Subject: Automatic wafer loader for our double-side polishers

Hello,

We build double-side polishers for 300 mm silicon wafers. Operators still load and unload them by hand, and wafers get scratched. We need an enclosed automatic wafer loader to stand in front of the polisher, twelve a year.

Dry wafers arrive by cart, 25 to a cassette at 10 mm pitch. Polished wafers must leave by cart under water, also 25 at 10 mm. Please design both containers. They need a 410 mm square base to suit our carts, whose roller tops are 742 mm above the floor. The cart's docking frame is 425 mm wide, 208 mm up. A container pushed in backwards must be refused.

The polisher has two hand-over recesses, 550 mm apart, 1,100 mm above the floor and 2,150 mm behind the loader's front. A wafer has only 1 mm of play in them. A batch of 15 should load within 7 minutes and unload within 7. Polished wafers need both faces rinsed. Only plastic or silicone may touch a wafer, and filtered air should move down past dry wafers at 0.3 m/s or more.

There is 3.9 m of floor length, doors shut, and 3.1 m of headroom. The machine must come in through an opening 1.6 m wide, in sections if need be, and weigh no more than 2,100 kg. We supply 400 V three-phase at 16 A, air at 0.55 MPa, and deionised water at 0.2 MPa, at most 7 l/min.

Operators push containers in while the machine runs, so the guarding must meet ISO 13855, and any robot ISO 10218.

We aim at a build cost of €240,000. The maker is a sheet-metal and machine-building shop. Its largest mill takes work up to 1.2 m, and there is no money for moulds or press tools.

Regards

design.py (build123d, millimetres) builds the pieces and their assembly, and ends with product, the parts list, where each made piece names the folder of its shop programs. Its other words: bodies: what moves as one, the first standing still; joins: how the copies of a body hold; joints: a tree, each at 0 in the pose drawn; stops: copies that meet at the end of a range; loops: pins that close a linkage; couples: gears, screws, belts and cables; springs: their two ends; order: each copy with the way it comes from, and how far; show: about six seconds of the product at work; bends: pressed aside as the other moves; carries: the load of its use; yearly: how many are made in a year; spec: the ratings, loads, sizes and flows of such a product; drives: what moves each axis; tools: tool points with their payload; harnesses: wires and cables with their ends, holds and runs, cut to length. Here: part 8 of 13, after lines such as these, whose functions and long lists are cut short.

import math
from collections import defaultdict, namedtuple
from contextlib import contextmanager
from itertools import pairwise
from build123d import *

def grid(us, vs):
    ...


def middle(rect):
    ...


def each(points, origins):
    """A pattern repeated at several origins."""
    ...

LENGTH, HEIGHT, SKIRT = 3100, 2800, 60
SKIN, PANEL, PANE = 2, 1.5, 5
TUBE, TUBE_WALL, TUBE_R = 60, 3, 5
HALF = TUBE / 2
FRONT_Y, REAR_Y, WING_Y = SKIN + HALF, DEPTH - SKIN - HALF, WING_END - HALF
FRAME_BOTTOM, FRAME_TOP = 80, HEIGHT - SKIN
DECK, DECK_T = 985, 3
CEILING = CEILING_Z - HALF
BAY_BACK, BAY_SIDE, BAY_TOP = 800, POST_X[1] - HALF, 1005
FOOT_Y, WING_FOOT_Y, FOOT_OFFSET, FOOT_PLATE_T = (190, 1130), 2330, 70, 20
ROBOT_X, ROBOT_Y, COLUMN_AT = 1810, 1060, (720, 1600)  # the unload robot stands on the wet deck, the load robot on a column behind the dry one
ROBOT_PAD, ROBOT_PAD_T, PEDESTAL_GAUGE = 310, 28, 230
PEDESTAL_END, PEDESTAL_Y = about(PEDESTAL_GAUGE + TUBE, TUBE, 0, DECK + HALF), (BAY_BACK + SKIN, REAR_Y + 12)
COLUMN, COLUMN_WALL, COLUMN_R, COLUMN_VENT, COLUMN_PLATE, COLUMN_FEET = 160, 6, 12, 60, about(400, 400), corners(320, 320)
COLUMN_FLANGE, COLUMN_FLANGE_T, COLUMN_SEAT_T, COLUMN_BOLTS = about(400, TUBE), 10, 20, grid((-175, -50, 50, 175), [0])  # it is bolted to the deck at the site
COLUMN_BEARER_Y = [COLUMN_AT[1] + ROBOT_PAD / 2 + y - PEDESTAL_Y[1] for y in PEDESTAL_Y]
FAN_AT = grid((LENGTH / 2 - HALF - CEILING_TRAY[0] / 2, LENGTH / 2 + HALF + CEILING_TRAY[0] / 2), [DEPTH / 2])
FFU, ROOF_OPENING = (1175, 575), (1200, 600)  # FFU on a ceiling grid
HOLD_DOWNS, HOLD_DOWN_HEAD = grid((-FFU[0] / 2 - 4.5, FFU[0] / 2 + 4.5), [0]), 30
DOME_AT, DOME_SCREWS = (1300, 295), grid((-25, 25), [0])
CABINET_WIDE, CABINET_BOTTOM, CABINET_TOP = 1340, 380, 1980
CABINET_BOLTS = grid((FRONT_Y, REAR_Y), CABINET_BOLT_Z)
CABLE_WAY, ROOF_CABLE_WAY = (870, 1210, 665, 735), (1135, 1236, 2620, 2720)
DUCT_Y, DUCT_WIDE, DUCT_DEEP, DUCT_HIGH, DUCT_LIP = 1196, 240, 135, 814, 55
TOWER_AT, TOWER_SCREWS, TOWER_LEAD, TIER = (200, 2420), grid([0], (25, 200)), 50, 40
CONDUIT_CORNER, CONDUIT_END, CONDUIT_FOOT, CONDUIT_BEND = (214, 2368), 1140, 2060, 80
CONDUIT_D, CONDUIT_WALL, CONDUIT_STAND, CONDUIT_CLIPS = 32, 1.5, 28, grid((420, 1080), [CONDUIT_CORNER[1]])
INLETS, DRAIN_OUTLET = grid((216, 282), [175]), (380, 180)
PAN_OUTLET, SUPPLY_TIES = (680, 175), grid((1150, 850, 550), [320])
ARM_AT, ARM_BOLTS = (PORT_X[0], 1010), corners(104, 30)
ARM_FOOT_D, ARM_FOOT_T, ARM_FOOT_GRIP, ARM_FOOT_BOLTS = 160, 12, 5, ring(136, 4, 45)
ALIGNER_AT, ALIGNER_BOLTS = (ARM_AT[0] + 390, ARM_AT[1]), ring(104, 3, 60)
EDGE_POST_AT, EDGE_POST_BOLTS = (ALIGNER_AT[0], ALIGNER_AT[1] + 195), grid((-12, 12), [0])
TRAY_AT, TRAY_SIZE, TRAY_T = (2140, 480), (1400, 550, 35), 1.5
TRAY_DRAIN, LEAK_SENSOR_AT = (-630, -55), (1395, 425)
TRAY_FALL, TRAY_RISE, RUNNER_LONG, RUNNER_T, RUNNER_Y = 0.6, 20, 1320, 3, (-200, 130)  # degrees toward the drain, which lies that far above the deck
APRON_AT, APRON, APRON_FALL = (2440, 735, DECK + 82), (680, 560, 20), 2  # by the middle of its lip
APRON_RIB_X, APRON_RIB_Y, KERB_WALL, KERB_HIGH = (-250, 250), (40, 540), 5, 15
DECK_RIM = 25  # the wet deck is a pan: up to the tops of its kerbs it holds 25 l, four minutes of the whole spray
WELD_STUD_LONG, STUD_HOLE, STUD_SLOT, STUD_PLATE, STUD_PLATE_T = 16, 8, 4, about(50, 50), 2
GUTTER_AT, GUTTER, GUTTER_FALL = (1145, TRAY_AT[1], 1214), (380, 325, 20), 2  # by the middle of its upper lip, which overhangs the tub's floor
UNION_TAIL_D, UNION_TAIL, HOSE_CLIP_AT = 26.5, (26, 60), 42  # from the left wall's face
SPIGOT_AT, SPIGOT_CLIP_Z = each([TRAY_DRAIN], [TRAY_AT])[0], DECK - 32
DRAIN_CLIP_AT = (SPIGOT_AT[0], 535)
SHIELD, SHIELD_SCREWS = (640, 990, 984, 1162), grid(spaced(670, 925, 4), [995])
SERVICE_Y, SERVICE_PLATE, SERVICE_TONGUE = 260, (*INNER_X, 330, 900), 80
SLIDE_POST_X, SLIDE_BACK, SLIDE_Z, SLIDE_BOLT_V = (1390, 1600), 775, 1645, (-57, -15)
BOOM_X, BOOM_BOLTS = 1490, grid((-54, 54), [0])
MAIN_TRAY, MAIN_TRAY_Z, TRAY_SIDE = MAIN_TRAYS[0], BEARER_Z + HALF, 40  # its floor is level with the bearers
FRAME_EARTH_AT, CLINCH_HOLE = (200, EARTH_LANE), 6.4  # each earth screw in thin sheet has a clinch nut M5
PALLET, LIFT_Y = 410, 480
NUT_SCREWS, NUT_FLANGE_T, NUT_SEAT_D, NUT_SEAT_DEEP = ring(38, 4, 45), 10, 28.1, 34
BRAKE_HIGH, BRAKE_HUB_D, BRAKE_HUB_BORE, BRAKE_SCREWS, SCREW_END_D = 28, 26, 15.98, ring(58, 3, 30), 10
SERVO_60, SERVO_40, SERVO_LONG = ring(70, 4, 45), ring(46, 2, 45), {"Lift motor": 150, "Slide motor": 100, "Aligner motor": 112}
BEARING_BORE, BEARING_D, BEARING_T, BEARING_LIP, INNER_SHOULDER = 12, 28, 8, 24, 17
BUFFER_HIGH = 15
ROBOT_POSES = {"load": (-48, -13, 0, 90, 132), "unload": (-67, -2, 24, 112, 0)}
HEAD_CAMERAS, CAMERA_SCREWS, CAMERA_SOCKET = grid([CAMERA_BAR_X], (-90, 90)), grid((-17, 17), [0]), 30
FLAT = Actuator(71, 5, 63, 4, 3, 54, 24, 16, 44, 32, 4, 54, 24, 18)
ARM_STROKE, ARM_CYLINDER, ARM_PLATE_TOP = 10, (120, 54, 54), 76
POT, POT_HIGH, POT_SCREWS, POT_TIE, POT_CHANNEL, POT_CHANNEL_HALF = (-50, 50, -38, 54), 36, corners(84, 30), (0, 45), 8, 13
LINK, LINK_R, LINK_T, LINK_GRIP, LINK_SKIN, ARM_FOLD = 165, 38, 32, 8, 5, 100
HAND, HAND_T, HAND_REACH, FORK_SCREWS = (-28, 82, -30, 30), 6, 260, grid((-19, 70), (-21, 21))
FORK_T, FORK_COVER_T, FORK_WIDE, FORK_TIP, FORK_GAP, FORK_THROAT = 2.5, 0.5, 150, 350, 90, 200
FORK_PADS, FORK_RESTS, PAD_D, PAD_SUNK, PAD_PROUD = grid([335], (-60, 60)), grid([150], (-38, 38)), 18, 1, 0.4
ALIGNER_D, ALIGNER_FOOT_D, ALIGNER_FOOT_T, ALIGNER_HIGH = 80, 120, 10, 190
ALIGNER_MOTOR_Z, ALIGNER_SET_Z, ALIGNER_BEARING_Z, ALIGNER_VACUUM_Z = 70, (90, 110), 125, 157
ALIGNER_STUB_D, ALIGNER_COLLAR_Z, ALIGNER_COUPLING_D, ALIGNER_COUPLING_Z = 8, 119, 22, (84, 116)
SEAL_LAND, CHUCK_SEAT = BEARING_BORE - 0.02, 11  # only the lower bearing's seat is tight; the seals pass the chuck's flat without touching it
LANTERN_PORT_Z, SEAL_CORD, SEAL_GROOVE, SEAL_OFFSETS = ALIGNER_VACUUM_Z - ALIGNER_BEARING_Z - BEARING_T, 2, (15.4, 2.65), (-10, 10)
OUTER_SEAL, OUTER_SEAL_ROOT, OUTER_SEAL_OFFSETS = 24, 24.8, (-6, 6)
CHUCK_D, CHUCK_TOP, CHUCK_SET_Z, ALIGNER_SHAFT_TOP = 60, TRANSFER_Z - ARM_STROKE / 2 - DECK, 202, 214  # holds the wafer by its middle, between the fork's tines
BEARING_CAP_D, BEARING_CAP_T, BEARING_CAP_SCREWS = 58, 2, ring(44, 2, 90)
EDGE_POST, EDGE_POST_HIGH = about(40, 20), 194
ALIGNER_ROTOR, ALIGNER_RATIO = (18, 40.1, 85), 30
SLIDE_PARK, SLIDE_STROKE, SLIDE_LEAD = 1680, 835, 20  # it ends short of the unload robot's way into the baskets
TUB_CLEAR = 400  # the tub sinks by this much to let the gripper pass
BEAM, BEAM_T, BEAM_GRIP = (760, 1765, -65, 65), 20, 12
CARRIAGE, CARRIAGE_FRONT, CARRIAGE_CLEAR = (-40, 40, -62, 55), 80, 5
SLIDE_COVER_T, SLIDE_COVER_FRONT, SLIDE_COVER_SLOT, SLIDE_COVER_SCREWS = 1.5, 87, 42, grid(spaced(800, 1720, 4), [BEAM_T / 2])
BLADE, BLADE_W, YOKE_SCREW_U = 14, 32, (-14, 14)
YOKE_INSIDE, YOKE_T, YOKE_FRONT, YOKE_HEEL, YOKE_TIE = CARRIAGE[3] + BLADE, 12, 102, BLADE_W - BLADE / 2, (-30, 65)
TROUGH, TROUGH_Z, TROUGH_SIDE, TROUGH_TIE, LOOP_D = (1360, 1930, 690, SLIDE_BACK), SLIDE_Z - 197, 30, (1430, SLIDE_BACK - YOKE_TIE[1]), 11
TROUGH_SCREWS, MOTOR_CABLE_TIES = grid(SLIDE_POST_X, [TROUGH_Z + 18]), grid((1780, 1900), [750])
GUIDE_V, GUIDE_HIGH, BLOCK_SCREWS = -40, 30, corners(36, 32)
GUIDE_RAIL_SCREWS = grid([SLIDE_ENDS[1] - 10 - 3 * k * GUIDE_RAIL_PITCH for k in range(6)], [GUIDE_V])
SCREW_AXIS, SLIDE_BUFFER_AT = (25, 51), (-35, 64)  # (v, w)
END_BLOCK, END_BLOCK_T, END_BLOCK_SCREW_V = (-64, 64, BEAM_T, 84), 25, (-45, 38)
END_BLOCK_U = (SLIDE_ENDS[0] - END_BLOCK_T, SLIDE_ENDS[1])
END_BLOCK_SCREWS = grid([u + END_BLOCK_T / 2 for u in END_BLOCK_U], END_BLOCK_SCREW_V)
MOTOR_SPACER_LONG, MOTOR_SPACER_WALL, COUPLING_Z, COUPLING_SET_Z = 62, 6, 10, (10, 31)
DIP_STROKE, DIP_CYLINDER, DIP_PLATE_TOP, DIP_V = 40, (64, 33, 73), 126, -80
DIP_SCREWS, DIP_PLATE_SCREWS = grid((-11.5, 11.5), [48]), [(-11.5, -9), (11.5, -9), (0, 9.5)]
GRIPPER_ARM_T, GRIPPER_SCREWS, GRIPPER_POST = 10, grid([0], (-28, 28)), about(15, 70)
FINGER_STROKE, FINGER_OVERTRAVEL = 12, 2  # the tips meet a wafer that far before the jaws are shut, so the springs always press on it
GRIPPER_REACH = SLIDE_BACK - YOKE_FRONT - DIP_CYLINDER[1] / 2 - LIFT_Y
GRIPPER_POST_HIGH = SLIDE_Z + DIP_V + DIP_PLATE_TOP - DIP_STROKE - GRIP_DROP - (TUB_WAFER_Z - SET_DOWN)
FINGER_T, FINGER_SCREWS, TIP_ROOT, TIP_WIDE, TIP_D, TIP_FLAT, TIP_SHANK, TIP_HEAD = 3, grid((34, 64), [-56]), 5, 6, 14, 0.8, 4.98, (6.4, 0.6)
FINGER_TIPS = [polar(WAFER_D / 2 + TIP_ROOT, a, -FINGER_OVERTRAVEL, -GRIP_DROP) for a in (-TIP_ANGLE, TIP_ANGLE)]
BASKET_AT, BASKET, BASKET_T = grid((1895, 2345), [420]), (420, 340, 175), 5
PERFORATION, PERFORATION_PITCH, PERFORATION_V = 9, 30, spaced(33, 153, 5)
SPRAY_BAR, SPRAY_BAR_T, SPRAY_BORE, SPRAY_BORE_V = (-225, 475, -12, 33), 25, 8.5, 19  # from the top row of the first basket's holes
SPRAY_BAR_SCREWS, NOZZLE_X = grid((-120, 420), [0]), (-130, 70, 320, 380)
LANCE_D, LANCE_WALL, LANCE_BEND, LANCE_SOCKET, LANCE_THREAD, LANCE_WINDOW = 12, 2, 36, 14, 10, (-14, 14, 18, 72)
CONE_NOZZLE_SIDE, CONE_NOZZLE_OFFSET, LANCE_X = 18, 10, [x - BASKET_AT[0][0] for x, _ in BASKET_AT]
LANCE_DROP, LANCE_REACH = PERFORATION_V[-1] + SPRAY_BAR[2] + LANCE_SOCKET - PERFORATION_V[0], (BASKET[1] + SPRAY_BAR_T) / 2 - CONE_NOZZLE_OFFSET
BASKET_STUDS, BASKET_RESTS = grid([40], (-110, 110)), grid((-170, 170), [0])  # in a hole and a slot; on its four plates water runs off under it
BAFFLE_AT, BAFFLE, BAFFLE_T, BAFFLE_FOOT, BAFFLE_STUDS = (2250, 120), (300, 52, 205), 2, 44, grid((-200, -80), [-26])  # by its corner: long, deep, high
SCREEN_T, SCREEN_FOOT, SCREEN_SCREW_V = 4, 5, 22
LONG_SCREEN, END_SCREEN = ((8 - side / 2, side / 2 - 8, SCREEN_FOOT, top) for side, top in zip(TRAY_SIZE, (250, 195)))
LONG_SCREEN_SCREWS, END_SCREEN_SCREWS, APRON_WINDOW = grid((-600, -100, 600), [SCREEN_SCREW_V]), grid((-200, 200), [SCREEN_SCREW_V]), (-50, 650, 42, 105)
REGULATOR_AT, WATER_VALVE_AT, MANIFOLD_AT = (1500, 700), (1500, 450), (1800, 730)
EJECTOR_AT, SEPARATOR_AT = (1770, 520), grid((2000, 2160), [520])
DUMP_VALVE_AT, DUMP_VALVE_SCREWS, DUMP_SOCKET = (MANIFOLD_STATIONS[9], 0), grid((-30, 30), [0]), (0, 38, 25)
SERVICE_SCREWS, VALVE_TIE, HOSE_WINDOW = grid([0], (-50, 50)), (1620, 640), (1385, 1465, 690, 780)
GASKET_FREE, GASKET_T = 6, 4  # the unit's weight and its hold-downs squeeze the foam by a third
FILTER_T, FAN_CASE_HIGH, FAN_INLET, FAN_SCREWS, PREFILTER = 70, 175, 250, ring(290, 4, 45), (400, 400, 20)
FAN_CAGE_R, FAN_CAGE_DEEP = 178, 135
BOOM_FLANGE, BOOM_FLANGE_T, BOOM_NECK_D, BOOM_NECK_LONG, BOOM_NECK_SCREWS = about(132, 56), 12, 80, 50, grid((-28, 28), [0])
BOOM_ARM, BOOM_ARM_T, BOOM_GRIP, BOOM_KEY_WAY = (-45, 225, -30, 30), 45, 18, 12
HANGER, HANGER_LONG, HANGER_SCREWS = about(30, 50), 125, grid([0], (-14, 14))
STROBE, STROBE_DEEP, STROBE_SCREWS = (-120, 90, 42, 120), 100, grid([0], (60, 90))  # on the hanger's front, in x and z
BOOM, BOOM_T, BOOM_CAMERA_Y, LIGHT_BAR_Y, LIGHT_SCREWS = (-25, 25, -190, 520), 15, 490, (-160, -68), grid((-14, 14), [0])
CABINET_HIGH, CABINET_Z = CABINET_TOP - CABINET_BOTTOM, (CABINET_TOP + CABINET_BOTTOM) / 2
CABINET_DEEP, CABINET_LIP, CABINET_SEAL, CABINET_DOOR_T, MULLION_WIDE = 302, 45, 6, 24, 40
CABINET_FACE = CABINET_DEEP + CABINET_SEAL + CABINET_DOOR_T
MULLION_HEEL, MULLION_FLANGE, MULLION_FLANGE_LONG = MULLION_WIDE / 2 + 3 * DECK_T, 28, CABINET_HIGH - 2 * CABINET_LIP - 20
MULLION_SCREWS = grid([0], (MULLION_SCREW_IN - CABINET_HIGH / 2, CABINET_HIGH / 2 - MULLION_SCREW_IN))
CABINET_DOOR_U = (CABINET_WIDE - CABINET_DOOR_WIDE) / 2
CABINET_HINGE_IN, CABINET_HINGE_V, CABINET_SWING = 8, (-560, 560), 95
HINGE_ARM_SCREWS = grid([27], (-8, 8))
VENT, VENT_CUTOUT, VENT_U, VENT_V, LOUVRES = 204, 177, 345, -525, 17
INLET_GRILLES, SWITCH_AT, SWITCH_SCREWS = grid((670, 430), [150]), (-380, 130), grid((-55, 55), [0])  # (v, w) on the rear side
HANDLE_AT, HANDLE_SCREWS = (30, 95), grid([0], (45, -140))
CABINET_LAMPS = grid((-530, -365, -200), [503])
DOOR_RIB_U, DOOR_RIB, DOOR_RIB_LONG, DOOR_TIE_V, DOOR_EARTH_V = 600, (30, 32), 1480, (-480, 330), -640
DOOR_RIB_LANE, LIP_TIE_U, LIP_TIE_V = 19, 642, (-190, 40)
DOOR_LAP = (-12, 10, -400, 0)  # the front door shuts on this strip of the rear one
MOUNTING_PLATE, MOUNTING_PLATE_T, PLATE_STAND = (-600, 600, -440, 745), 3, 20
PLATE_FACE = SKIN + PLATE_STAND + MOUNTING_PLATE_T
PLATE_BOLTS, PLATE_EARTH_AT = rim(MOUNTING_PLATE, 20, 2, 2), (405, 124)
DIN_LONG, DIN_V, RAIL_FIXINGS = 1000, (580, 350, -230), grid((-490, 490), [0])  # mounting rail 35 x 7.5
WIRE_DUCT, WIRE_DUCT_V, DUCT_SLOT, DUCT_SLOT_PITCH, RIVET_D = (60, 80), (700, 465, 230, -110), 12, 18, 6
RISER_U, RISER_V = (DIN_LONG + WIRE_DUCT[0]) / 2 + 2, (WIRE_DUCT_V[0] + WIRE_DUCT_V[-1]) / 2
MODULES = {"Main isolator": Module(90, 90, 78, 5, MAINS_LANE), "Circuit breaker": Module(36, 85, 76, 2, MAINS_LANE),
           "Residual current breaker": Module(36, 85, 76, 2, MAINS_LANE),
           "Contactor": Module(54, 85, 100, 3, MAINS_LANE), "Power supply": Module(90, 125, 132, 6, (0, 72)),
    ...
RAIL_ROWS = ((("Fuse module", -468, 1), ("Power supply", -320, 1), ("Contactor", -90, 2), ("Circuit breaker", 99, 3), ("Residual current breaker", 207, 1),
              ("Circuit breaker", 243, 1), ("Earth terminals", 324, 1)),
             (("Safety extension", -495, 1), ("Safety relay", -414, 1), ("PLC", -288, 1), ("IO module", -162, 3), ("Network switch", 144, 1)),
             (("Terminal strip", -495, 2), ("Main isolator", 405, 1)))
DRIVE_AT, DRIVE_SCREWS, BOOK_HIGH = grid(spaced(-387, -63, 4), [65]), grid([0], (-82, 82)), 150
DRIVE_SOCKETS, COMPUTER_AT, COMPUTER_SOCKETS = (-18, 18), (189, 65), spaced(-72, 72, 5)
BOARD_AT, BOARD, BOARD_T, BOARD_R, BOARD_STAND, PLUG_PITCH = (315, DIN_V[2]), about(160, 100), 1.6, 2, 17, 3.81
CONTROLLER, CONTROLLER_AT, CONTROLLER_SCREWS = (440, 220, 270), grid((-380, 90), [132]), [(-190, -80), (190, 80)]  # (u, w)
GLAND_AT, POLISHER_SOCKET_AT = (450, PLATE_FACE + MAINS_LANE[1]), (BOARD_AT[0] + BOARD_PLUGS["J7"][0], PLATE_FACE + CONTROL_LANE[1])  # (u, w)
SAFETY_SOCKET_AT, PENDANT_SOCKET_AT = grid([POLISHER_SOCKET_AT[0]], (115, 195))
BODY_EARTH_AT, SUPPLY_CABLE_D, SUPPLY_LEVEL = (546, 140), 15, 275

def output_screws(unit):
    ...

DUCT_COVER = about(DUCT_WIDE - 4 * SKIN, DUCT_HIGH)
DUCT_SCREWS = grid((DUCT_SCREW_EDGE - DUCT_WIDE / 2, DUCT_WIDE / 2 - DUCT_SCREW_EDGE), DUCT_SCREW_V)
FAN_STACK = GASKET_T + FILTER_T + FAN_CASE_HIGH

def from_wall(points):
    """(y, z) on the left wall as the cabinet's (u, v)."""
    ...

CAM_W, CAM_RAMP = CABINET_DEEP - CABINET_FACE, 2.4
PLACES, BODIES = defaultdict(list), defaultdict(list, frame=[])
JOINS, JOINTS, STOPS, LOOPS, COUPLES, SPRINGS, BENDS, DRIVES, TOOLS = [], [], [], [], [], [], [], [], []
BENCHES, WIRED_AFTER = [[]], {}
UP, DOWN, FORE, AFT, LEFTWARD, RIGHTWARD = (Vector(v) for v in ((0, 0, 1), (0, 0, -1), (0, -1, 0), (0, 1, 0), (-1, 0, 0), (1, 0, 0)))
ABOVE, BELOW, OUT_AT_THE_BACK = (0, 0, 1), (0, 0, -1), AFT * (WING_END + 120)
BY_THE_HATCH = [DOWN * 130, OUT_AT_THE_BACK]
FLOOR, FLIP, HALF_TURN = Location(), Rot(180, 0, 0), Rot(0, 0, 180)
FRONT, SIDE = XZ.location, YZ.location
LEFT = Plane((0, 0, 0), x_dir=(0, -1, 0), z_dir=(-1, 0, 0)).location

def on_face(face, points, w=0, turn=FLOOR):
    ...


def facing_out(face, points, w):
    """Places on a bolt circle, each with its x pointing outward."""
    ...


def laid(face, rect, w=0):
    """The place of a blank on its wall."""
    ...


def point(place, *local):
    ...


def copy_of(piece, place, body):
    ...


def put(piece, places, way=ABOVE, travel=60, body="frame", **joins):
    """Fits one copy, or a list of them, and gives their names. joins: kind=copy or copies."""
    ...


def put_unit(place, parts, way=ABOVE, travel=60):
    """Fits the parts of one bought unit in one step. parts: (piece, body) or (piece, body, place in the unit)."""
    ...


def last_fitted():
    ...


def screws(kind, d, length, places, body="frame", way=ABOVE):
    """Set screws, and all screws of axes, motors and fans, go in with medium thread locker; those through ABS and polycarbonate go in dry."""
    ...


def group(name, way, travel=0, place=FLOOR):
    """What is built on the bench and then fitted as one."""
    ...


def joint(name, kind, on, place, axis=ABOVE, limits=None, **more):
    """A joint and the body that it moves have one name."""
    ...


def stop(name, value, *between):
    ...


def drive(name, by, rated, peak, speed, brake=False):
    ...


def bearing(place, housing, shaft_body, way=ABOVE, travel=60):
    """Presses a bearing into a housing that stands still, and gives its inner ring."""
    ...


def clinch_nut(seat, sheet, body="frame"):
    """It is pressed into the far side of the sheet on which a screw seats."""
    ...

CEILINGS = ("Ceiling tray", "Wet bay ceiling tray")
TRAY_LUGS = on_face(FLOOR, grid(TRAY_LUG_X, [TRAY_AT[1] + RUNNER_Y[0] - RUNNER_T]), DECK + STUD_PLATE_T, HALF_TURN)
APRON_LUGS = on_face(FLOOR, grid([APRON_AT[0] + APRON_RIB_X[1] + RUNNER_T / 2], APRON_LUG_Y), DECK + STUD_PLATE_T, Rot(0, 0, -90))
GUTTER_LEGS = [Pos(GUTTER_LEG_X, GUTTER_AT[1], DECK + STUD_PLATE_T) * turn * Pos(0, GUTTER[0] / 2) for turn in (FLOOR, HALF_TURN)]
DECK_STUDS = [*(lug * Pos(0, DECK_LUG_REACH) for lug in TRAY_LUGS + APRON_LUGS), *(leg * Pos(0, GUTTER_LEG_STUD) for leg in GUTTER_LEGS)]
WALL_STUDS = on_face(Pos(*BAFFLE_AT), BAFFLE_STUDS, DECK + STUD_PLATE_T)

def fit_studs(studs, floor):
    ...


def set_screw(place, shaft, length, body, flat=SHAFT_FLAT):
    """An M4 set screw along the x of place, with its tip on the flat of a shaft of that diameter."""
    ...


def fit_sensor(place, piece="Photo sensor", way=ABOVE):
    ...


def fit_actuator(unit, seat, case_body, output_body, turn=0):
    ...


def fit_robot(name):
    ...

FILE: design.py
def fit_robots():
    """The load robot's column is a weldment of its own, stress relieved and milled; it is levelled and bolted to the deck at the site."""
    x, (front, back) = COLUMN_AT[0], COLUMN_BEARER_Y
    flange = FRONT * Pos(x, DECK + HALF, -front)
    with group("robot column", [OUT_AT_THE_BACK]):
        plate = put("Column plate", Pos(*COLUMN_AT, FRAME_BOTTOM - FOOT_PLATE_T))
        column = put("Robot column", Pos(*COLUMN_AT, FRAME_BOTTOM), weld=plate)
        top = put("Robot pad", Pos(*COLUMN_AT, DECK + TUBE), weld=column)
        bearers = put("Pedestal bearer", on_face(FRONT, grid((x - PEDESTAL_GAUGE / 2, x + PEDESTAL_GAUGE / 2), [DECK + HALF]), -back), DOWN, weld=top)
        put("Column flange", flange, weld=bearers)
        put("Pedestal end plate", laid(FRONT * Pos(x, 0), PEDESTAL_END, -back - SKIN), AFT, weld=bearers)
        put("Levelling foot", on_face(Pos(*COLUMN_AT), COLUMN_FEET), DOWN, 80)
    screws("Cap", 8, 30, on_face(flange, COLUMN_BOLTS, 0, FLIP), way=[AFT * 50, UP * 150, OUT_AT_THE_BACK])
    for name in ROBOT_POSES:
        fit_robot(name)


def fit_cassette_arm():
    base = Pos(*ARM_AT, DECK)
    seat = base * Pos(0, 0, ARM_PLATE_TOP + POT_HIGH)
    with group("cassette arm", [UP * 20, OUT_AT_THE_BACK]):
        drive("arm lift", put_unit(base, [("Arm lift cylinder", "frame"), ("Arm lift slide", "arm lift")]), 500, 620, 50)
        put("Arm foot", base * Pos(0, 0, -ARM_FOOT_T), BELOW)
        screws("Cap", 6, 16, on_face(base, ARM_BOLTS, -ARM_FOOT_GRIP, FLIP))
        joint("arm lift", "slide", "frame", base, UP, (-ARM_STROKE, 0))
        put("Arm shoulder block", base * Pos(0, 0, ARM_PLATE_TOP), body="arm lift")
        screws("Cap", 5, 20, on_face(base, POT_SCREWS, ARM_PLATE_TOP + 11), "arm lift")
        parent, room = "arm lift", {"arm elbow": {"arm shoulder": 120}, "arm wrist": {"arm shoulder": 60}}  # it unfolds clear of the wall and the edge sensor
        for body, turn, limits, piece, grip in (("arm shoulder", -90 - ARM_FOLD, (-60, 180), "Arm link", LINK_GRIP),
                                                ("arm elbow", 2 * ARM_FOLD, (-170, 30), "Arm link", LINK_GRIP),
                                                ("arm wrist", -ARM_FOLD, (-30, 100), "Arm hand", HAND_T)):
            drive(body, fit_actuator(FLAT, seat, parent, body, turn), 4, 11, 180)
            joint(body, "hinge", parent, seat * Pos(0, 0, 10), UP, limits, after=room.get(body))
            link = seat * Rot(0, 0, turn) * Pos(0, 0, FLAT.high)
            put(piece, link, body=body)
            screws("Cap", 4, 16 if grip == LINK_GRIP else 12, on_face(link, output_screws(FLAT), grip), body)
            parent, seat = body, link * Pos(LINK, 0, LINK_T)
        top = link * Pos(0, 0, HAND_T + FORK_COVER_T + FORK_T)
        with group("fork", UP, 30):
            blade = put("Fork blade", top * Pos(0, 0, -FORK_T), body=body)
            put("Fork cover", link * Pos(0, 0, HAND_T), BELOW, body=body, glue=blade)
            pads = put("Fork vacuum pad", on_face(top, FORK_PADS, -PAD_SUNK), body=body, glue=blade)
            pads += put("Fork rest", on_face(top, FORK_RESTS, -PAD_SUNK), body=body, glue=blade)
        screws("Button", 4, 8, on_face(top, FORK_SCREWS), body)
    screws("Cap", 6, 20, facing_out(base, ARM_FOOT_BOLTS, 0), way=[UP * 25, (60, 0, 0), OUT_AT_THE_BACK])
    put("Wafer", top * Pos(HAND_REACH, 0, PAD_PROUD), [UP * 20, OUT_AT_THE_BACK], body=body, rests=pads)
    TOOLS.append({"on": blade, "at": point(top, FORK_THROAT - 5, 0, 0), "payload_kg": 0.3})


def fit_aligner():
    base, body, over_the_seat = Pos(*ALIGNER_AT, DECK), "aligner", [UP * 2 * TUBE, OUT_AT_THE_BACK]
    with group("aligner", over_the_seat):
        housing = put("Aligner housing", base)
        with group("aligner spindle", UP, 100):  # the bearing goes on the shaft by its inner ring, and into the housing by its outer one
            shaft = put("Aligner shaft", base, body=body)
            JOINS.append([bearing(base * Pos(0, 0, ALIGNER_BEARING_Z), housing, body, travel=100), shaft, "press"])
        with group("aligner seals", UP, 90):
            put("Aligner lantern", base * Pos(0, 0, ALIGNER_BEARING_Z + BEARING_T))
            for piece, offsets in (("Aligner O-ring", SEAL_OFFSETS), ("Lantern O-ring", OUTER_SEAL_OFFSETS)):
                for z in offsets:
                    put(piece, base * Pos(0, 0, ALIGNER_VACUUM_Z + z), ABOVE if z > 0 else BELOW, 30)
        bearing(base * Pos(0, 0, ALIGNER_HIGH - BEARING_T), housing, body)
        put("Aligner bearing cap", base * Pos(0, 0, ALIGNER_HIGH))
        screws("Cap", 4, 12, on_face(base, BEARING_CAP_SCREWS, ALIGNER_HIGH + BEARING_CAP_T))
        chuck = put("Aligner chuck", base, body=body)
        set_screw(base * Pos(0, 0, CHUCK_SET_Z), CHUCK_SEAT, 8, body)
        put("Aligner coupling", base, BELOW, 130, body)
        seat = base * Pos(0, 0, ALIGNER_MOTOR_Z) * FLIP
        case, rotor, output = put_unit(seat, [("Aligner motor", "frame"), ("Aligner motor rotor", "aligner rotor"), ("Aligner motor shaft", body)], travel=130)
        drive(body, [case, rotor], 2.2, 4.5, 360)
        joint("aligner rotor", "hinge", "frame", seat * Pos(0, 0, ALIGNER_ROTOR[1] + 20), UP)
        COUPLES.append({"follows": "aligner rotor", "drive": body, "ratio": -ALIGNER_RATIO, "between": [rotor, output], "unit": True})
        screws("Cap", 4, 16, on_face(seat, SERVO_40, 8), way=[(0, 0, 130)])
        for z in ALIGNER_SET_Z:
            set_screw(base * Pos(0, 0, z), ALIGNER_STUB_D, 8, body)
    screws("Cap", 5, 16, on_face(base, ALIGNER_BOLTS, ALIGNER_FOOT_T), way=[UP * 300, OUT_AT_THE_BACK])
    joint(body, "hinge", "frame", base * Pos(0, 0, ALIGNER_VACUUM_Z))
    TOOLS.append({"on": chuck, "at": point(base, 0, 0, CHUCK_TOP), "payload_kg": 0.3})
    post = Pos(*EDGE_POST_AT, DECK)
    put("Edge sensor post", post, over_the_seat)
    screws("Cap", 5, 16, on_face(post, EDGE_POST_BOLTS, -DECK_T, FLIP), way=BY_THE_HATCH)
    put("Edge sensor", post * Pos(0, 0, EDGE_POST_HIGH), AFT, 300)
    screws("Cap", 5, 20, on_face(post, EDGE_POST_BOLTS, EDGE_POST_HIGH + 10), way=[UP * 90])
    wall, way = FRONT * Pos(0, 0, SKIN - BAY_BACK), [FORE * 12, UP * 300, OUT_AT_THE_BACK]
    put("Splash shield", laid(wall, SHIELD), way)
    screws("Button", 4, 6, on_face(wall, SHIELD_SCREWS, PANEL), way=way)


def fit_gripper(foot):
    """foot: the middle of the dip cylinder's underside."""
    dip = "gripper dip"
    drive(dip, put_unit(foot, [("Dip cylinder", "wet slide"), ("Dip slide", dip)], FORE), 80, 100, 100)
    screws("Cap", 5, 45, on_face(foot * FRONT, DIP_SCREWS, DIP_CYLINDER[1] / 2), "wet slide")
    joint(dip, "slide", "wet slide", foot, UP, (-DIP_STROKE, 0))
    top = foot * Pos(0, 0, DIP_PLATE_TOP)
    seat = top * Pos(0, -GRIPPER_REACH, -GRIPPER_POST_HIGH)
    put("Gripper arm", top, body=dip)
    put("Gripper post", seat, BELOW, body=dip)
    gripper, *jaws = put_unit(seat, [("Edge gripper", dip), ("Gripper jaw", "rear finger"), ("Gripper jaw", "front finger", HALF_TURN)], BELOW)
    screws("Cap", 5, 16, on_face(top, DIP_PLATE_SCREWS, GRIPPER_ARM_T), dip)
    screws("Cap", 5, 80, on_face(seat, GRIPPER_SCREWS, GRIPPER_POST_HIGH + GRIPPER_ARM_T), dip)
    for body, jaw, turn in zip(("rear finger", "front finger"), jaws, (FLOOR, HALF_TURN)):
        face = seat * turn * SIDE * Pos(0, 0, -TIP_WIDE / 2 - FINGER_T)
        finger = put("Gripper finger", face, BELOW, body=body)
        put("Finger tip", on_face(face, FINGER_TIPS, FINGER_T), body=body, stake=finger)
        screws("Button", 4, 8, on_face(face, FINGER_SCREWS, 0, FLIP), body)
        joint(body, "slide", dip, seat * turn * Pos(0, 20, -38), (0, 1, 0), (0, FINGER_STROKE))
        drive(body, [gripper, jaw], 20, 40, 50)


def fit_wet_slide():
    beam, slide, screw = FRONT * Pos(0, SLIDE_Z, -SLIDE_BACK), "wet slide", "wet slide screw"
    parked = beam * Pos(SLIDE_PARK, 0)

    def on_axis(u):
        return beam * SIDE * Pos(*SCREW_AXIS, u)

    with group("wet slide", [FORE * 6, UP * 480, OUT_AT_THE_BACK]):
        put("Slide beam", laid(beam, BEAM))
        put_unit(parked * Pos(0, GUIDE_V, BEAM_T), [("Slide rail", "frame"), ("Slide rail block", slide)])
        screws("Cap", 5, 20, on_face(beam, GUIDE_RAIL_SCREWS, BEAM_T + 9))
        carriage = put("Slide carriage", parked, body=slide)
        screws("Cap", 5, 20, on_face(parked * Pos(0, GUIDE_V), BLOCK_SCREWS, BEAM_T + GUIDE_HIGH + 13), slide, [(0, 0, 50)])
        flange = on_axis(SLIDE_PARK + CARRIAGE[1])
        ball_nut, spindle = put_unit(flange, [("Slide ball nut", slide, FLIP), ("Slide screw", screw, Pos(0, 0, BUFFER_HIGH))], travel=1200)
        screws("Button", 5, 25, on_face(flange, NUT_SCREWS, NUT_FLANGE_T), slide)
        buffers = []
        for end, u, way, inward in zip(("left", "right"), END_BLOCK_U, (LEFTWARD, RIGHTWARD), (FLOOR, FLIP)):
            block = beam * SIDE * Pos(0, 0, u)
            with group(f"slide {end} end", way, 200):
                housing = put("Slide end block", block)
                for deep in (2, 1) if end == "right" else [2]:
                    JOINS.append([bearing(on_axis(u + END_BLOCK_T - deep * BEARING_T), housing, screw), spindle, "press"])
                buffers.append(put("Rubber buffer", block * Pos(*SLIDE_BUFFER_AT, END_BLOCK_T * (end == "left")) * inward))
        screws("Cap", 6, 30, on_face(beam, END_BLOCK_SCREWS, 0, FLIP))
        outer = on_axis(END_BLOCK_U[1] + END_BLOCK_T)
        put("Bearing lock nut", outer, body=screw)
        put("Slide motor spacer", outer)
        put("Slide coupling", outer * Pos(0, 0, COUPLING_Z), body=screw)
        servo = put_unit(outer * Pos(0, 0, MOTOR_SPACER_LONG), [("Slide motor", "frame"), ("Slide motor shaft", screw)])
        screws("Cap", 5, 80, on_face(outer, SERVO_60, MOTOR_SPACER_LONG + 8))
        for z, shaft in zip(COUPLING_SET_Z, (SCREW_END_D, 14)):
            set_screw(outer * Pos(0, 0, COUPLING_Z + z), shaft, 8, screw)
        blade = Pos(SLIDE_PARK, SLIDE_BACK - BLADE_W, SLIDE_Z + CARRIAGE[3])
        put("Carriage blade", blade, body=slide)
        put("Carriage yoke", parked, travel=100, body=slide)
        screws("Cap", 5, 45, on_face(blade, grid(YOKE_SCREW_U, [0]), BLADE + YOKE_T), slide)
        joint(slide, "slide", "frame", parked * Pos(0, GUIDE_V, BEAM_T + 10), RIGHTWARD, (-SLIDE_STROKE, 0), after={"wet lift": -TUB_CLEAR})
        joint(screw, "hinge", "frame", outer)
        fit_gripper(Pos(SLIDE_PARK, LIFT_Y + GRIPPER_REACH, SLIDE_Z + DIP_V))
    screws("Cap", 6, 20, on_face(beam, grid(SLIDE_POST_X, SLIDE_BOLT_V), 12), way=[(0, 0, 100), UP * 480, OUT_AT_THE_BACK])
    put("Slide cover", beam * Pos(*middle(BEAM), SLIDE_COVER_FRONT) * FLIP, [RIGHTWARD * 1200, OUT_AT_THE_BACK])
    screws("Button", 4, 8, on_face(beam * FRONT, SLIDE_COVER_SCREWS, SLIDE_COVER_T - BEAM[2]))
    put("Hose trough", Pos(middle(TROUGH)[0], SLIDE_BACK, TROUGH_Z) * HALF_TURN, RIGHTWARD, 700)
    screws("Cap", 6, 16, on_face(FRONT, TROUGH_SCREWS, SKIN - SLIDE_BACK))
    stop(slide, -SLIDE_STROKE, carriage, buffers[0])
    stop(slide, 0, carriage, buffers[1])
    COUPLES.append({"follows": screw, "drive": slide, "ratio": -360 / SLIDE_LEAD, "between": [spindle, ball_nut], "unit": True})
    drive(slide, servo, 180, 520, 500)

def fit_rinse_station():
    floor, way = Pos(*SPIGOT_AT, DECK + TRAY_RISE) * Rot(0, -TRAY_FALL, 0) * Pos(-TRAY_DRAIN[0], -TRAY_DRAIN[1]), [UP * 790, OUT_AT_THE_BACK]
    baskets = on_face(floor * Pos(-TRAY_AT[0], -TRAY_AT[1]), BASKET_AT, TRAY_T + STUD_PLATE_T)
    basket_studs = [stud for basket in baskets for stud in on_face(basket, BASKET_STUDS)]
    fit_sensor(Pos(*LEAK_SENSOR_AT, DECK), "Leak sensor", way)
    with group("drip tray", way):  # it lifts out once apron, gutter and drain hose are off
        drip_tray = put("Drip tray", floor)
        put("Drain spigot", Pos(*SPIGOT_AT, DECK + TRAY_RISE + TRAY_T) * FLIP, weld=drip_tray)
        runners = put("Tray runner", [Pos(SPIGOT_AT[0], TRAY_AT[1] + y, DECK) * FRONT for y in RUNNER_Y], DOWN, weld=drip_tray)
        put("Deck lug", TRAY_LUGS, DOWN, weld=runners[0])
        fit_studs(basket_studs, drip_tray)
        put("Stud plate", [rest for basket in baskets for rest in on_face(basket, BASKET_RESTS, -STUD_PLATE_T)], weld=drip_tray)
        for pieces, face, rect, points, span in ((("Rear splash screen", "Front splash screen"), floor * FRONT, LONG_SCREEN, LONG_SCREEN_SCREWS, TRAY_SIZE[1]),
                                                 (["End splash screen"] * 2, floor * SIDE, END_SCREEN, END_SCREEN_SCREWS, TRAY_SIZE[0])):
            for piece, side, outward in zip(pieces, (-1, 1), (FLIP, FLOOR)):
                put(piece, laid(face, rect, side * (span / 2 - TRAY_T - SCREEN_T / 2) - SCREEN_T / 2), (0, 1, 0))
                heads = on_face(face, points, side * span / 2, outward)
                screws("Button", 4, 16, heads)
                put("Nut M4", [head * Pos(0, 0, -TRAY_T - SCREEN_T) * FLIP for head in heads])
    with group("drip apron", [UP * (DECK_RIM - 1), OUT_AT_THE_BACK]):
        apron = put("Drip apron", Pos(*APRON_AT) * Rot(APRON_FALL, 0, 0) * Pos(0, APRON[1] / 2))
        ribs = put("Apron rib", [Pos(APRON_AT[0] + x - RUNNER_T / 2, APRON_AT[1], DECK) * SIDE for x in APRON_RIB_X], DOWN, weld=apron)
        put("Deck lug", APRON_LUGS, DOWN, weld=ribs[1])
    with group("drip gutter", way):
        gutter = put("Drip gutter", Pos(*GUTTER_AT) * Rot(0, GUTTER_FALL, 0) * Pos(GUTTER[1] / 2, 0))
        put("Gutter leg", GUTTER_LEGS, (0, 1, 0), weld=gutter)
    with group("baskets", way):
        for basket, place in zip(put("Rinse basket", baskets), baskets):
            put("Basket frame", place * FRONT * Pos(0, 0, BASKET[1] / 2), weld=basket)
        bar = baskets[0] * Pos(0, 0, PERFORATION_V[-1]) * FRONT * Pos(0, 0, BASKET[1] / 2)
        with group("spray bar", ABOVE, BASKET[1], bar):
            lances = on_face(bar, grid(LANCE_X, [SPRAY_BAR[2] + LANCE_SOCKET]), SPRAY_BAR_T / 2, Rot(-90, 0, 0))
            header = put("Spray bar", bar)
            put("Spray lance", lances, BELOW, glue=header)
            put("Cone nozzle", [lance * Pos(0, LANCE_REACH, -LANCE_DROP) for lance in lances], (0, 1, 0))
            for k, seat in enumerate(on_face(bar * FRONT, grid(NOZZLE_X, [SPRAY_BAR_T / 2]), -SPRAY_BAR[3], FLIP)):  # two aim at each basket
                put("Spray nozzle", seat * Rot(0, 0, math.degrees(math.atan2(NOZZLE_X[k] - LANCE_X[k // 2], (BASKET[1] + SPRAY_BAR_T) / 2))))
            put("Spray bar fitting", bar * SIDE * Pos(SPRAY_BORE_V, SPRAY_BAR_T / 2, SPRAY_BAR[0]) * FLIP)
        screws("Cap", 8, 25, on_face(bar, SPRAY_BAR_SCREWS, -BASKET_T, FLIP))
    put("Flange nut M6", [stud * Pos(0, 0, BASKET_T) for stud in basket_studs], way)
    put("Flange nut M6", [stud * Pos(0, 0, RUNNER_T) for stud in DECK_STUDS], way)
    put("Perforated wall", Pos(*BAFFLE_AT, DECK + STUD_PLATE_T) * FRONT, way)
    put("Flange nut M6", [stud * Pos(0, 0, BAFFLE_T) for stud in WALL_STUDS], way)


def fit_duct():
    centre = Pos(-DUCT_DEEP / 2, DUCT_Y, CABINET_TOP + DUCT_HIGH / 2) * HALF_TURN * FRONT
    sides = [put("Duct side", centre * turn * Pos(0, 0, -DUCT_WIDE / 2), LEFTWARD, weld="Left skin-1") for turn in (FLOOR, FLIP)]
    put("Duct cap", Pos(-DUCT_DEEP, DUCT_Y - DUCT_WIDE / 2, CABINET_TOP + DUCT_HIGH), weld=sides)


def fit_left_wall():
    fit_sheet("Duct cover", DUCT_COVER, DUCT_SCREWS, LEFT * Pos(-DUCT_Y, CABINET_TOP + DUCT_HIGH / 2, DUCT_DEEP))
    tower = Pos(0, *TOWER_AT) * Rot(0, 0, -90)
    put_unit(tower, [("Signal tower", "frame"), *((f"{colour} lamp tier", "frame", Pos(0, 0, k * TIER))
                                                  for k, colour in enumerate(("Blue", "Green", "Amber", "Red"), 1))], LEFTWARD)
    screws("Button", 4, 8, on_face(SIDE, each(TOWER_SCREWS, [TOWER_AT]), SKIN))
    for y, z in (*INLETS, PAN_OUTLET):
        place = LEFT * Pos(-y, z)
        fitting = put("Bulkhead fitting", place)
        put("Bulkhead nut", place * Pos(0, 0, -SKIN) * FLIP, travel=40)
        put("Supply hose tail", place * Pos(0, 0, 10), press=fitting)  # the fitting's collet and seal grip it
    place = LEFT * Pos(-DRAIN_OUTLET[0], DRAIN_OUTLET[1])
    union = put("Drain union", place)
    put("Drain union nut", place * Pos(0, 0, -SKIN) * FLIP)
    put("Drain hose tail", place * Pos(0, 0, 58), press=union)  # the union's nut draws a sealing ring on to it
    clip = put("Conduit clip", FRONT * Pos(*DRAIN_CLIP_AT, -SERVICE_Y) * FLIP * Rot(0, 0, 90))
    screws("Button", 4, 8, on_face(FRONT, [DRAIN_CLIP_AT], DECK_T - SERVICE_Y))
    return union, clip


def fit_drain(union, clip):
    drain = copy_of("Drain hose", Pos(0, *DRAIN_OUTLET), "frame")
    bands = [copy_of("Hose clip", place, "frame") for place in (SIDE * Pos(*DRAIN_OUTLET, HOSE_CLIP_AT), Pos(*SPIGOT_AT, SPIGOT_CLIP_Z))]
    BENCHES[-1] += [{"put": [drain], "in_place": "threaded"}, {"put": bands, "in_place": "opened"}]
    # The hose is stretched over tail and spigot and squeezed there by the clips; it is drawn at its free size
    JOINS.extend([[drain, union, "press"], [drain, "Drain spigot-1", "press"], [drain, clip, "clamp"], *([band, drain, "clamp"] for band in bands)])


def fit_services():
    for piece, points in (("Filter regulator", [REGULATOR_AT]), ("Water valve", [WATER_VALVE_AT]), ("Valve manifold", [MANIFOLD_AT]),
                          ("Vacuum ejectors", [EJECTOR_AT]), ("Water separator", SEPARATOR_AT)):
        put(piece, on_face(FRONT, points, DECK_T - SERVICE_Y), travel=300)
        screws("Button", 4, 6, on_face(FRONT, each(SERVICE_SCREWS, points), DECK_T + 3 - SERVICE_Y), way=[FORE * 12, LEFTWARD * 40, FORE * 300])
    seat = PLACES["Valve manifold"][0] * Pos(*DUMP_VALVE_AT, 28)
    put("Dump valve", seat, travel=300)
    screws("Cap", 4, 16, on_face(seat, DUMP_VALVE_SCREWS, 8), way=[FORE * 300])


def fit_roof():
    clips = put("Conduit clip", on_face(SIDE, CONDUIT_CLIPS, LENGTH - SKIN, FLIP))
    screws("Button", 4, 8, on_face(SIDE, CONDUIT_CLIPS, LENGTH))
    put("Station conduit", SIDE * Pos(*CONDUIT_CORNER, LENGTH - SKIN - CONDUIT_STAND), [LEFTWARD * 120, OUT_AT_THE_BACK], snap=clips)
    dome = Pos(*DOME_AT, CEILING)
    put("Dome camera", dome * FLIP)
    screws("Button", 4, 8, on_face(dome, DOME_SCREWS, SKIN), way=[UP * 30, AFT * 200, UP * 400])
    flange = Pos(BOOM_X, REAR_Y, CEILING - BOOM_FLANGE_T)
    arm = flange * Pos(0, 0, -BOOM_NECK_LONG - BOOM_ARM_T)
    hanger = arm * Pos(0, 0, -HANGER_LONG)
    with group("camera boom", [DOWN * 20, OUT_AT_THE_BACK]):
        put("Boom hanger", hanger)
        put("Boom arm", arm)
        screws("Cap", 6, 30, on_face(arm, HANGER_SCREWS, BOOM_GRIP))
        put("Boom neck", arm * Pos(0, 0, BOOM_ARM_T))
        screws("Cap", 6, 30, on_face(arm, BOOM_NECK_SCREWS, BOOM_ARM_T - BOOM_GRIP, FLIP))
        put("Boom flange", flange)
        screws("Cap", 6, 20, on_face(flange, HANGER_SCREWS, 5))
        put("Camera boom", hanger * Pos(0, 0, -BOOM_T), BELOW)
        screws("Cap", 6, 30, on_face(hanger, HANGER_SCREWS, -BOOM_T, FLIP))
        put("Camera", hanger * Pos(0, BOOM_CAMERA_Y))
        screws("Cap", 4, 25, on_face(hanger * Pos(0, BOOM_CAMERA_Y), CAMERA_SCREWS, -BOOM_T, FLIP))
        put("Light bar", on_face(hanger, grid([0], LIGHT_BAR_Y), -BOOM_T), BELOW)
        screws("Cap", 4, 25, on_face(hanger, each(LIGHT_SCREWS, grid([0], LIGHT_BAR_Y))))
        put("Light controller", hanger * FRONT * Pos(0, 0, HANGER[3]))
        screws("Cap", 6, 30, on_face(hanger * FRONT, STROBE_SCREWS, HANGER[3] - BOOM_GRIP, FLIP), way=[AFT * 120, UP * 220])
    screws("Cap", 6, 20, on_face(flange, BOOM_BOLTS, 0, FLIP), way=[DOWN * (BOOM_NECK_LONG + BOOM_ARM_T + 30), AFT * 100])


def fit_fan_units():
    """They go in last: the cables in the roof are tied through their openings."""
    for k, base in enumerate(on_face(FLOOR, FAN_AT, CEILING + SKIN), 1):
        fan, top = f"roof fan {k}", base * Pos(0, 0, FAN_STACK)
        gasket = put("Filter gasket", base, travel=320, glue=f"{CEILINGS[k - 1]}-1")
        pack = put("Fine filter", base * Pos(0, 0, GASKET_T), travel=320, rests=gasket)
        with group(fan, UP, 240):
            case = put("Fan case", top * FLIP, rests=pack)
            drive(fan, put_unit(top * FLIP * Pos(0, 0, SKIN), [("Roof fan motor", "frame"), ("Roof fan impeller", fan)], travel=200), 0.9, 1.4, 9000)
            screws("Button", 5, 10, on_face(top, FAN_SCREWS))
            put("Small grommet", top * FRONT * Pos(0, -FAN_CAGE_DEEP, -FFU[1] / 2), AFT, 20, snap=case)
        put("Fan hold-down", on_face(top, HOLD_DOWNS), travel=300)
        put("Prefilter", top, rests=case)
        joint(fan, "hinge", "frame", top * Pos(0, 0, -95))


CABINET = LEFT * Pos(-CABINET_WIDE / 2, CABINET_Z)
PLATE = CABINET * Pos(0, 0, PLATE_FACE)
RING_T = 1  # a ring terminal lies under each earth screw


def on_cabinet_floor(u, w):
    return CABINET * Pos(u, SKIN - CABINET_HIGH / 2, w) * Rot(-90, 0, 0)


def fit_controls():
    with group("mounting plate", LEFTWARD, 320):
        plate = put("Mounting plate", laid(PLATE, MOUNTING_PLATE, -MOUNTING_PLATE_T))
        for v, row in zip(DIN_V, RAIL_ROWS):
            rail = put("DIN rail", PLATE * Pos(0, v))
            screws("Button", 4, 6, on_face(PLATE * Pos(0, v), RAIL_FIXINGS, 1))
            for piece, first, count in row:
                for k in range(count):
                    put(piece, PLATE * Pos(first + k * MODULES[piece].wide, v), snap=rail)
        holder = put("Board holder", PLATE * Pos(*BOARD_AT), snap=rail)
        put("Interface board", PLATE * Pos(*BOARD_AT, BOARD_STAND), snap=holder)
        put("Wire duct", on_face(PLATE, grid([0], WIRE_DUCT_V)), snap=plate)
        put("Riser duct", on_face(PLATE, grid((-RISER_U, RISER_U), [RISER_V]), turn=Rot(0, 0, 90)), snap=plate)
        put("Servo drive", on_face(PLATE, DRIVE_AT))
        put("Vision computer", PLATE * Pos(*COMPUTER_AT))
        screws("Button", 4, 6, on_face(PLATE, each(DRIVE_SCREWS, DRIVE_AT + [COMPUTER_AT]), 3))
    screws("Cap", 6, 16, on_face(PLATE, PLATE_BOLTS))
    for at in CONTROLLER_AT:
        put("Robot controller", on_cabinet_floor(*at), [UP * 60, LEFTWARD * 340])
        screws("Cap", 6, 16, on_face(on_cabinet_floor(*at), CONTROLLER_SCREWS, -SKIN, FLIP))
    for piece, back_nut, at in (("Supply gland", "Gland nut", GLAND_AT), ("Signal socket", "Bulkhead nut", POLISHER_SOCKET_AT),
                                ("Polisher safety socket", "Bulkhead nut", SAFETY_SOCKET_AT), ("Pendant socket", "Bulkhead nut", PENDANT_SOCKET_AT)):
        put(piece, on_cabinet_floor(*at) * Pos(0, 0, -SKIN) * FLIP)
        put(back_nut, on_cabinet_floor(*at))
    for seat in (PLATE * Pos(*PLATE_EARTH_AT), on_cabinet_floor(*BODY_EARTH_AT), Pos(*FRAME_EARTH_AT, MAIN_TRAY_Z)):
        put("Earth screw", seat * Pos(0, 0, RING_T), travel=30)


def fit_cabinet():
    face, doors = CABINET * Pos(0, 0, CABINET_FACE), {1: "cabinet front door", -1: "cabinet rear door"}

    def wall(turn, half):
        return CABINET * Rot(0, 0, turn) * Pos(-half, 0, CABINET_DEEP) * FLIP

    with group("cabinet", LEFTWARD, 200):
        back = put("Cabinet back", CABINET)
        put("Plate boss", on_face(CABINET, PLATE_BOLTS, SKIN), weld=back)
        sides = [put(piece, wall(turn, CABINET_WIDE / 2), LEFTWARD, weld=back) for piece, turn in (("Cabinet rear side", 0), ("Cabinet side", 180))]
        ends = [put(piece, wall(turn, CABINET_HIGH / 2), (-1, 0, 0), weld=[back, *sides]) for piece, turn in (("Cabinet floor", 90), ("Cabinet roof", -90))]
        clinch_nut(on_cabinet_floor(*BODY_EARTH_AT), ends[0])
        rear = CABINET * SIDE * Pos(0, 0, -CABINET_WIDE / 2)
        put("Inlet grille", on_face(rear, INLET_GRILLES, 0, FLIP), snap=sides[0])
        put("Supply switch", rear * Pos(*SWITCH_AT) * FLIP)
        screws("Button", 4, 8, on_face(rear, each(SWITCH_SCREWS, [SWITCH_AT]), SKIN))
    screws("Cap", 6, 16, on_face(CABINET, from_wall(CABINET_BOLTS), SKIN))
    put("Cable way trim", SIDE * Pos(*middle(CABLE_WAY), -SKIN), LEFTWARD, 20)
    fit_controls()
    WIRED_AFTER["Data"] = last_fitted()
    put("Cabinet mullion", CABINET * Pos(-MULLION_HEEL, 0, CABINET_DEEP + DECK_T) * FLIP, LEFTWARD)
    screws("Button", 4, 6, on_face(CABINET, MULLION_SCREWS, CABINET_DEEP + DECK_T))
    seal = put("Cabinet seal", CABINET * Pos(0, 0, CABINET_DEEP), glue=sides + ends)
    for side, door in doors.items():
        line = face * Pos(side * (CABINET_WIDE / 2 - CABINET_HINGE_IN), 0, -CABINET_DOOR_T / 2) * Rot(0, 0, 90 + 90 * side)
        with group(door, LEFTWARD if side > 0 else [AFT * 12, LEFTWARD * 100], 100):
            leaf = put(door.capitalize(), face * Pos(side * CABINET_DOOR_U, 0) * Rot(0, 180, 0), body=door)
            rib = face * Pos(side * DOOR_RIB_U, 0, -SKIN) * Rot(0, 0, 90 + 90 * side) * FLIP
            earth = rib * SIDE * Pos(side * DOOR_EARTH_V, DOOR_RIB_LANE) * FLIP
            clinch_nut(earth, put("Door rib", rib, body=door, weld=leaf), door)
            if side < 0:
                put("Door lap strip", laid(face, DOOR_LAP, -CABINET_DOOR_T - SKIN), BELOW, body=door, weld=leaf)
            for place in on_face(line, grid([0], CABINET_HINGE_V)):
                _, eye = put_unit(place, [("Cabinet hinge arm", "frame"), ("Cabinet hinge eye", door)], BELOW)
                JOINS.append([eye, leaf, "weld"])
            put("Earth screw", earth * Pos(0, 0, RING_T), travel=25, body=door)
            vent, fan = face * Pos(side * VENT_U, VENT_V), door.replace("door", "fan")  # both draw air out, so none passes from the cabinet to the wafers
            parts = put_unit(vent, [("Vent grille", door), ("Vent fan rotor", fan)], travel=90)
            JOINS.append([parts[0], leaf, "snap"])
            if side < 0:
                for piece, place in zip(("Red lamp", "Green lamp", "Key switch"), on_face(face, CABINET_LAMPS)):
                    fit_button(piece, place, SKIN, door)
            else:
                handle = face * Pos(*HANDLE_AT)
                put_unit(handle, [("Handle dish", door), ("Handle lever", "cabinet handle")])
                screws("Button", 4, 8, on_face(handle, HANDLE_SCREWS, -SKIN, FLIP), door)
        screws("Button", 4, 8, on_face(line, each(HINGE_ARM_SCREWS, grid([0], CABINET_HINGE_V)), -CABINET_SEAL - CABINET_DOOR_T / 2 - SKIN, FLIP),
               way=[RIGHTWARD * 46, AFT * 900, LEFTWARD * 150] if side > 0 else ABOVE)
        if side > 0:
            put("Handle cam", handle, BELOW, body="cabinet handle", travel=30)
            screws("Button", 5, 10, [handle * Pos(0, 0, CAM_W - 3) * FLIP], "cabinet handle")
        joint(door, "hinge", "frame", line, UP * side, (0, CABINET_SWING), holds_by="hand",
              after={"cabinet handle": 90, **({doors[1]: CABINET_SWING} if side < 0 else {})})
        joint(fan, "hinge", door, vent * Pos(0, 0, -40))
        drive(fan, parts, 0.04, 0.06, 15000)
        stop(door, 0, leaf, seal)
        BENDS.append([seal, leaf])  # the hinged edge wipes the foam aside
    joint("cabinet handle", "hinge", doors[1], handle, ABOVE, (0, 90), holds_by="hand")


def fit_button(piece, place, t=PANEL, body="frame"):
    """A button in the panel whose outer face is at place, with its nut behind."""
    guarded = piece == "Emergency stop"
    if guarded:
        put("Stop guard", place, body=body)
    put(piece, place * Pos(0, 0, 2 * guarded), travel=100, body=body)
    put("Panel nut 16" if "port" in piece else "Panel nut 22", place * Pos(0, 0, -t) * FLIP, travel=50, body=body)


def fit_sheet(piece, rect, points, face=FRONT, t=PANEL, length=6):
    put(piece, laid(face, rect))
    screws("Button", 4, length, on_face(face, points, t))
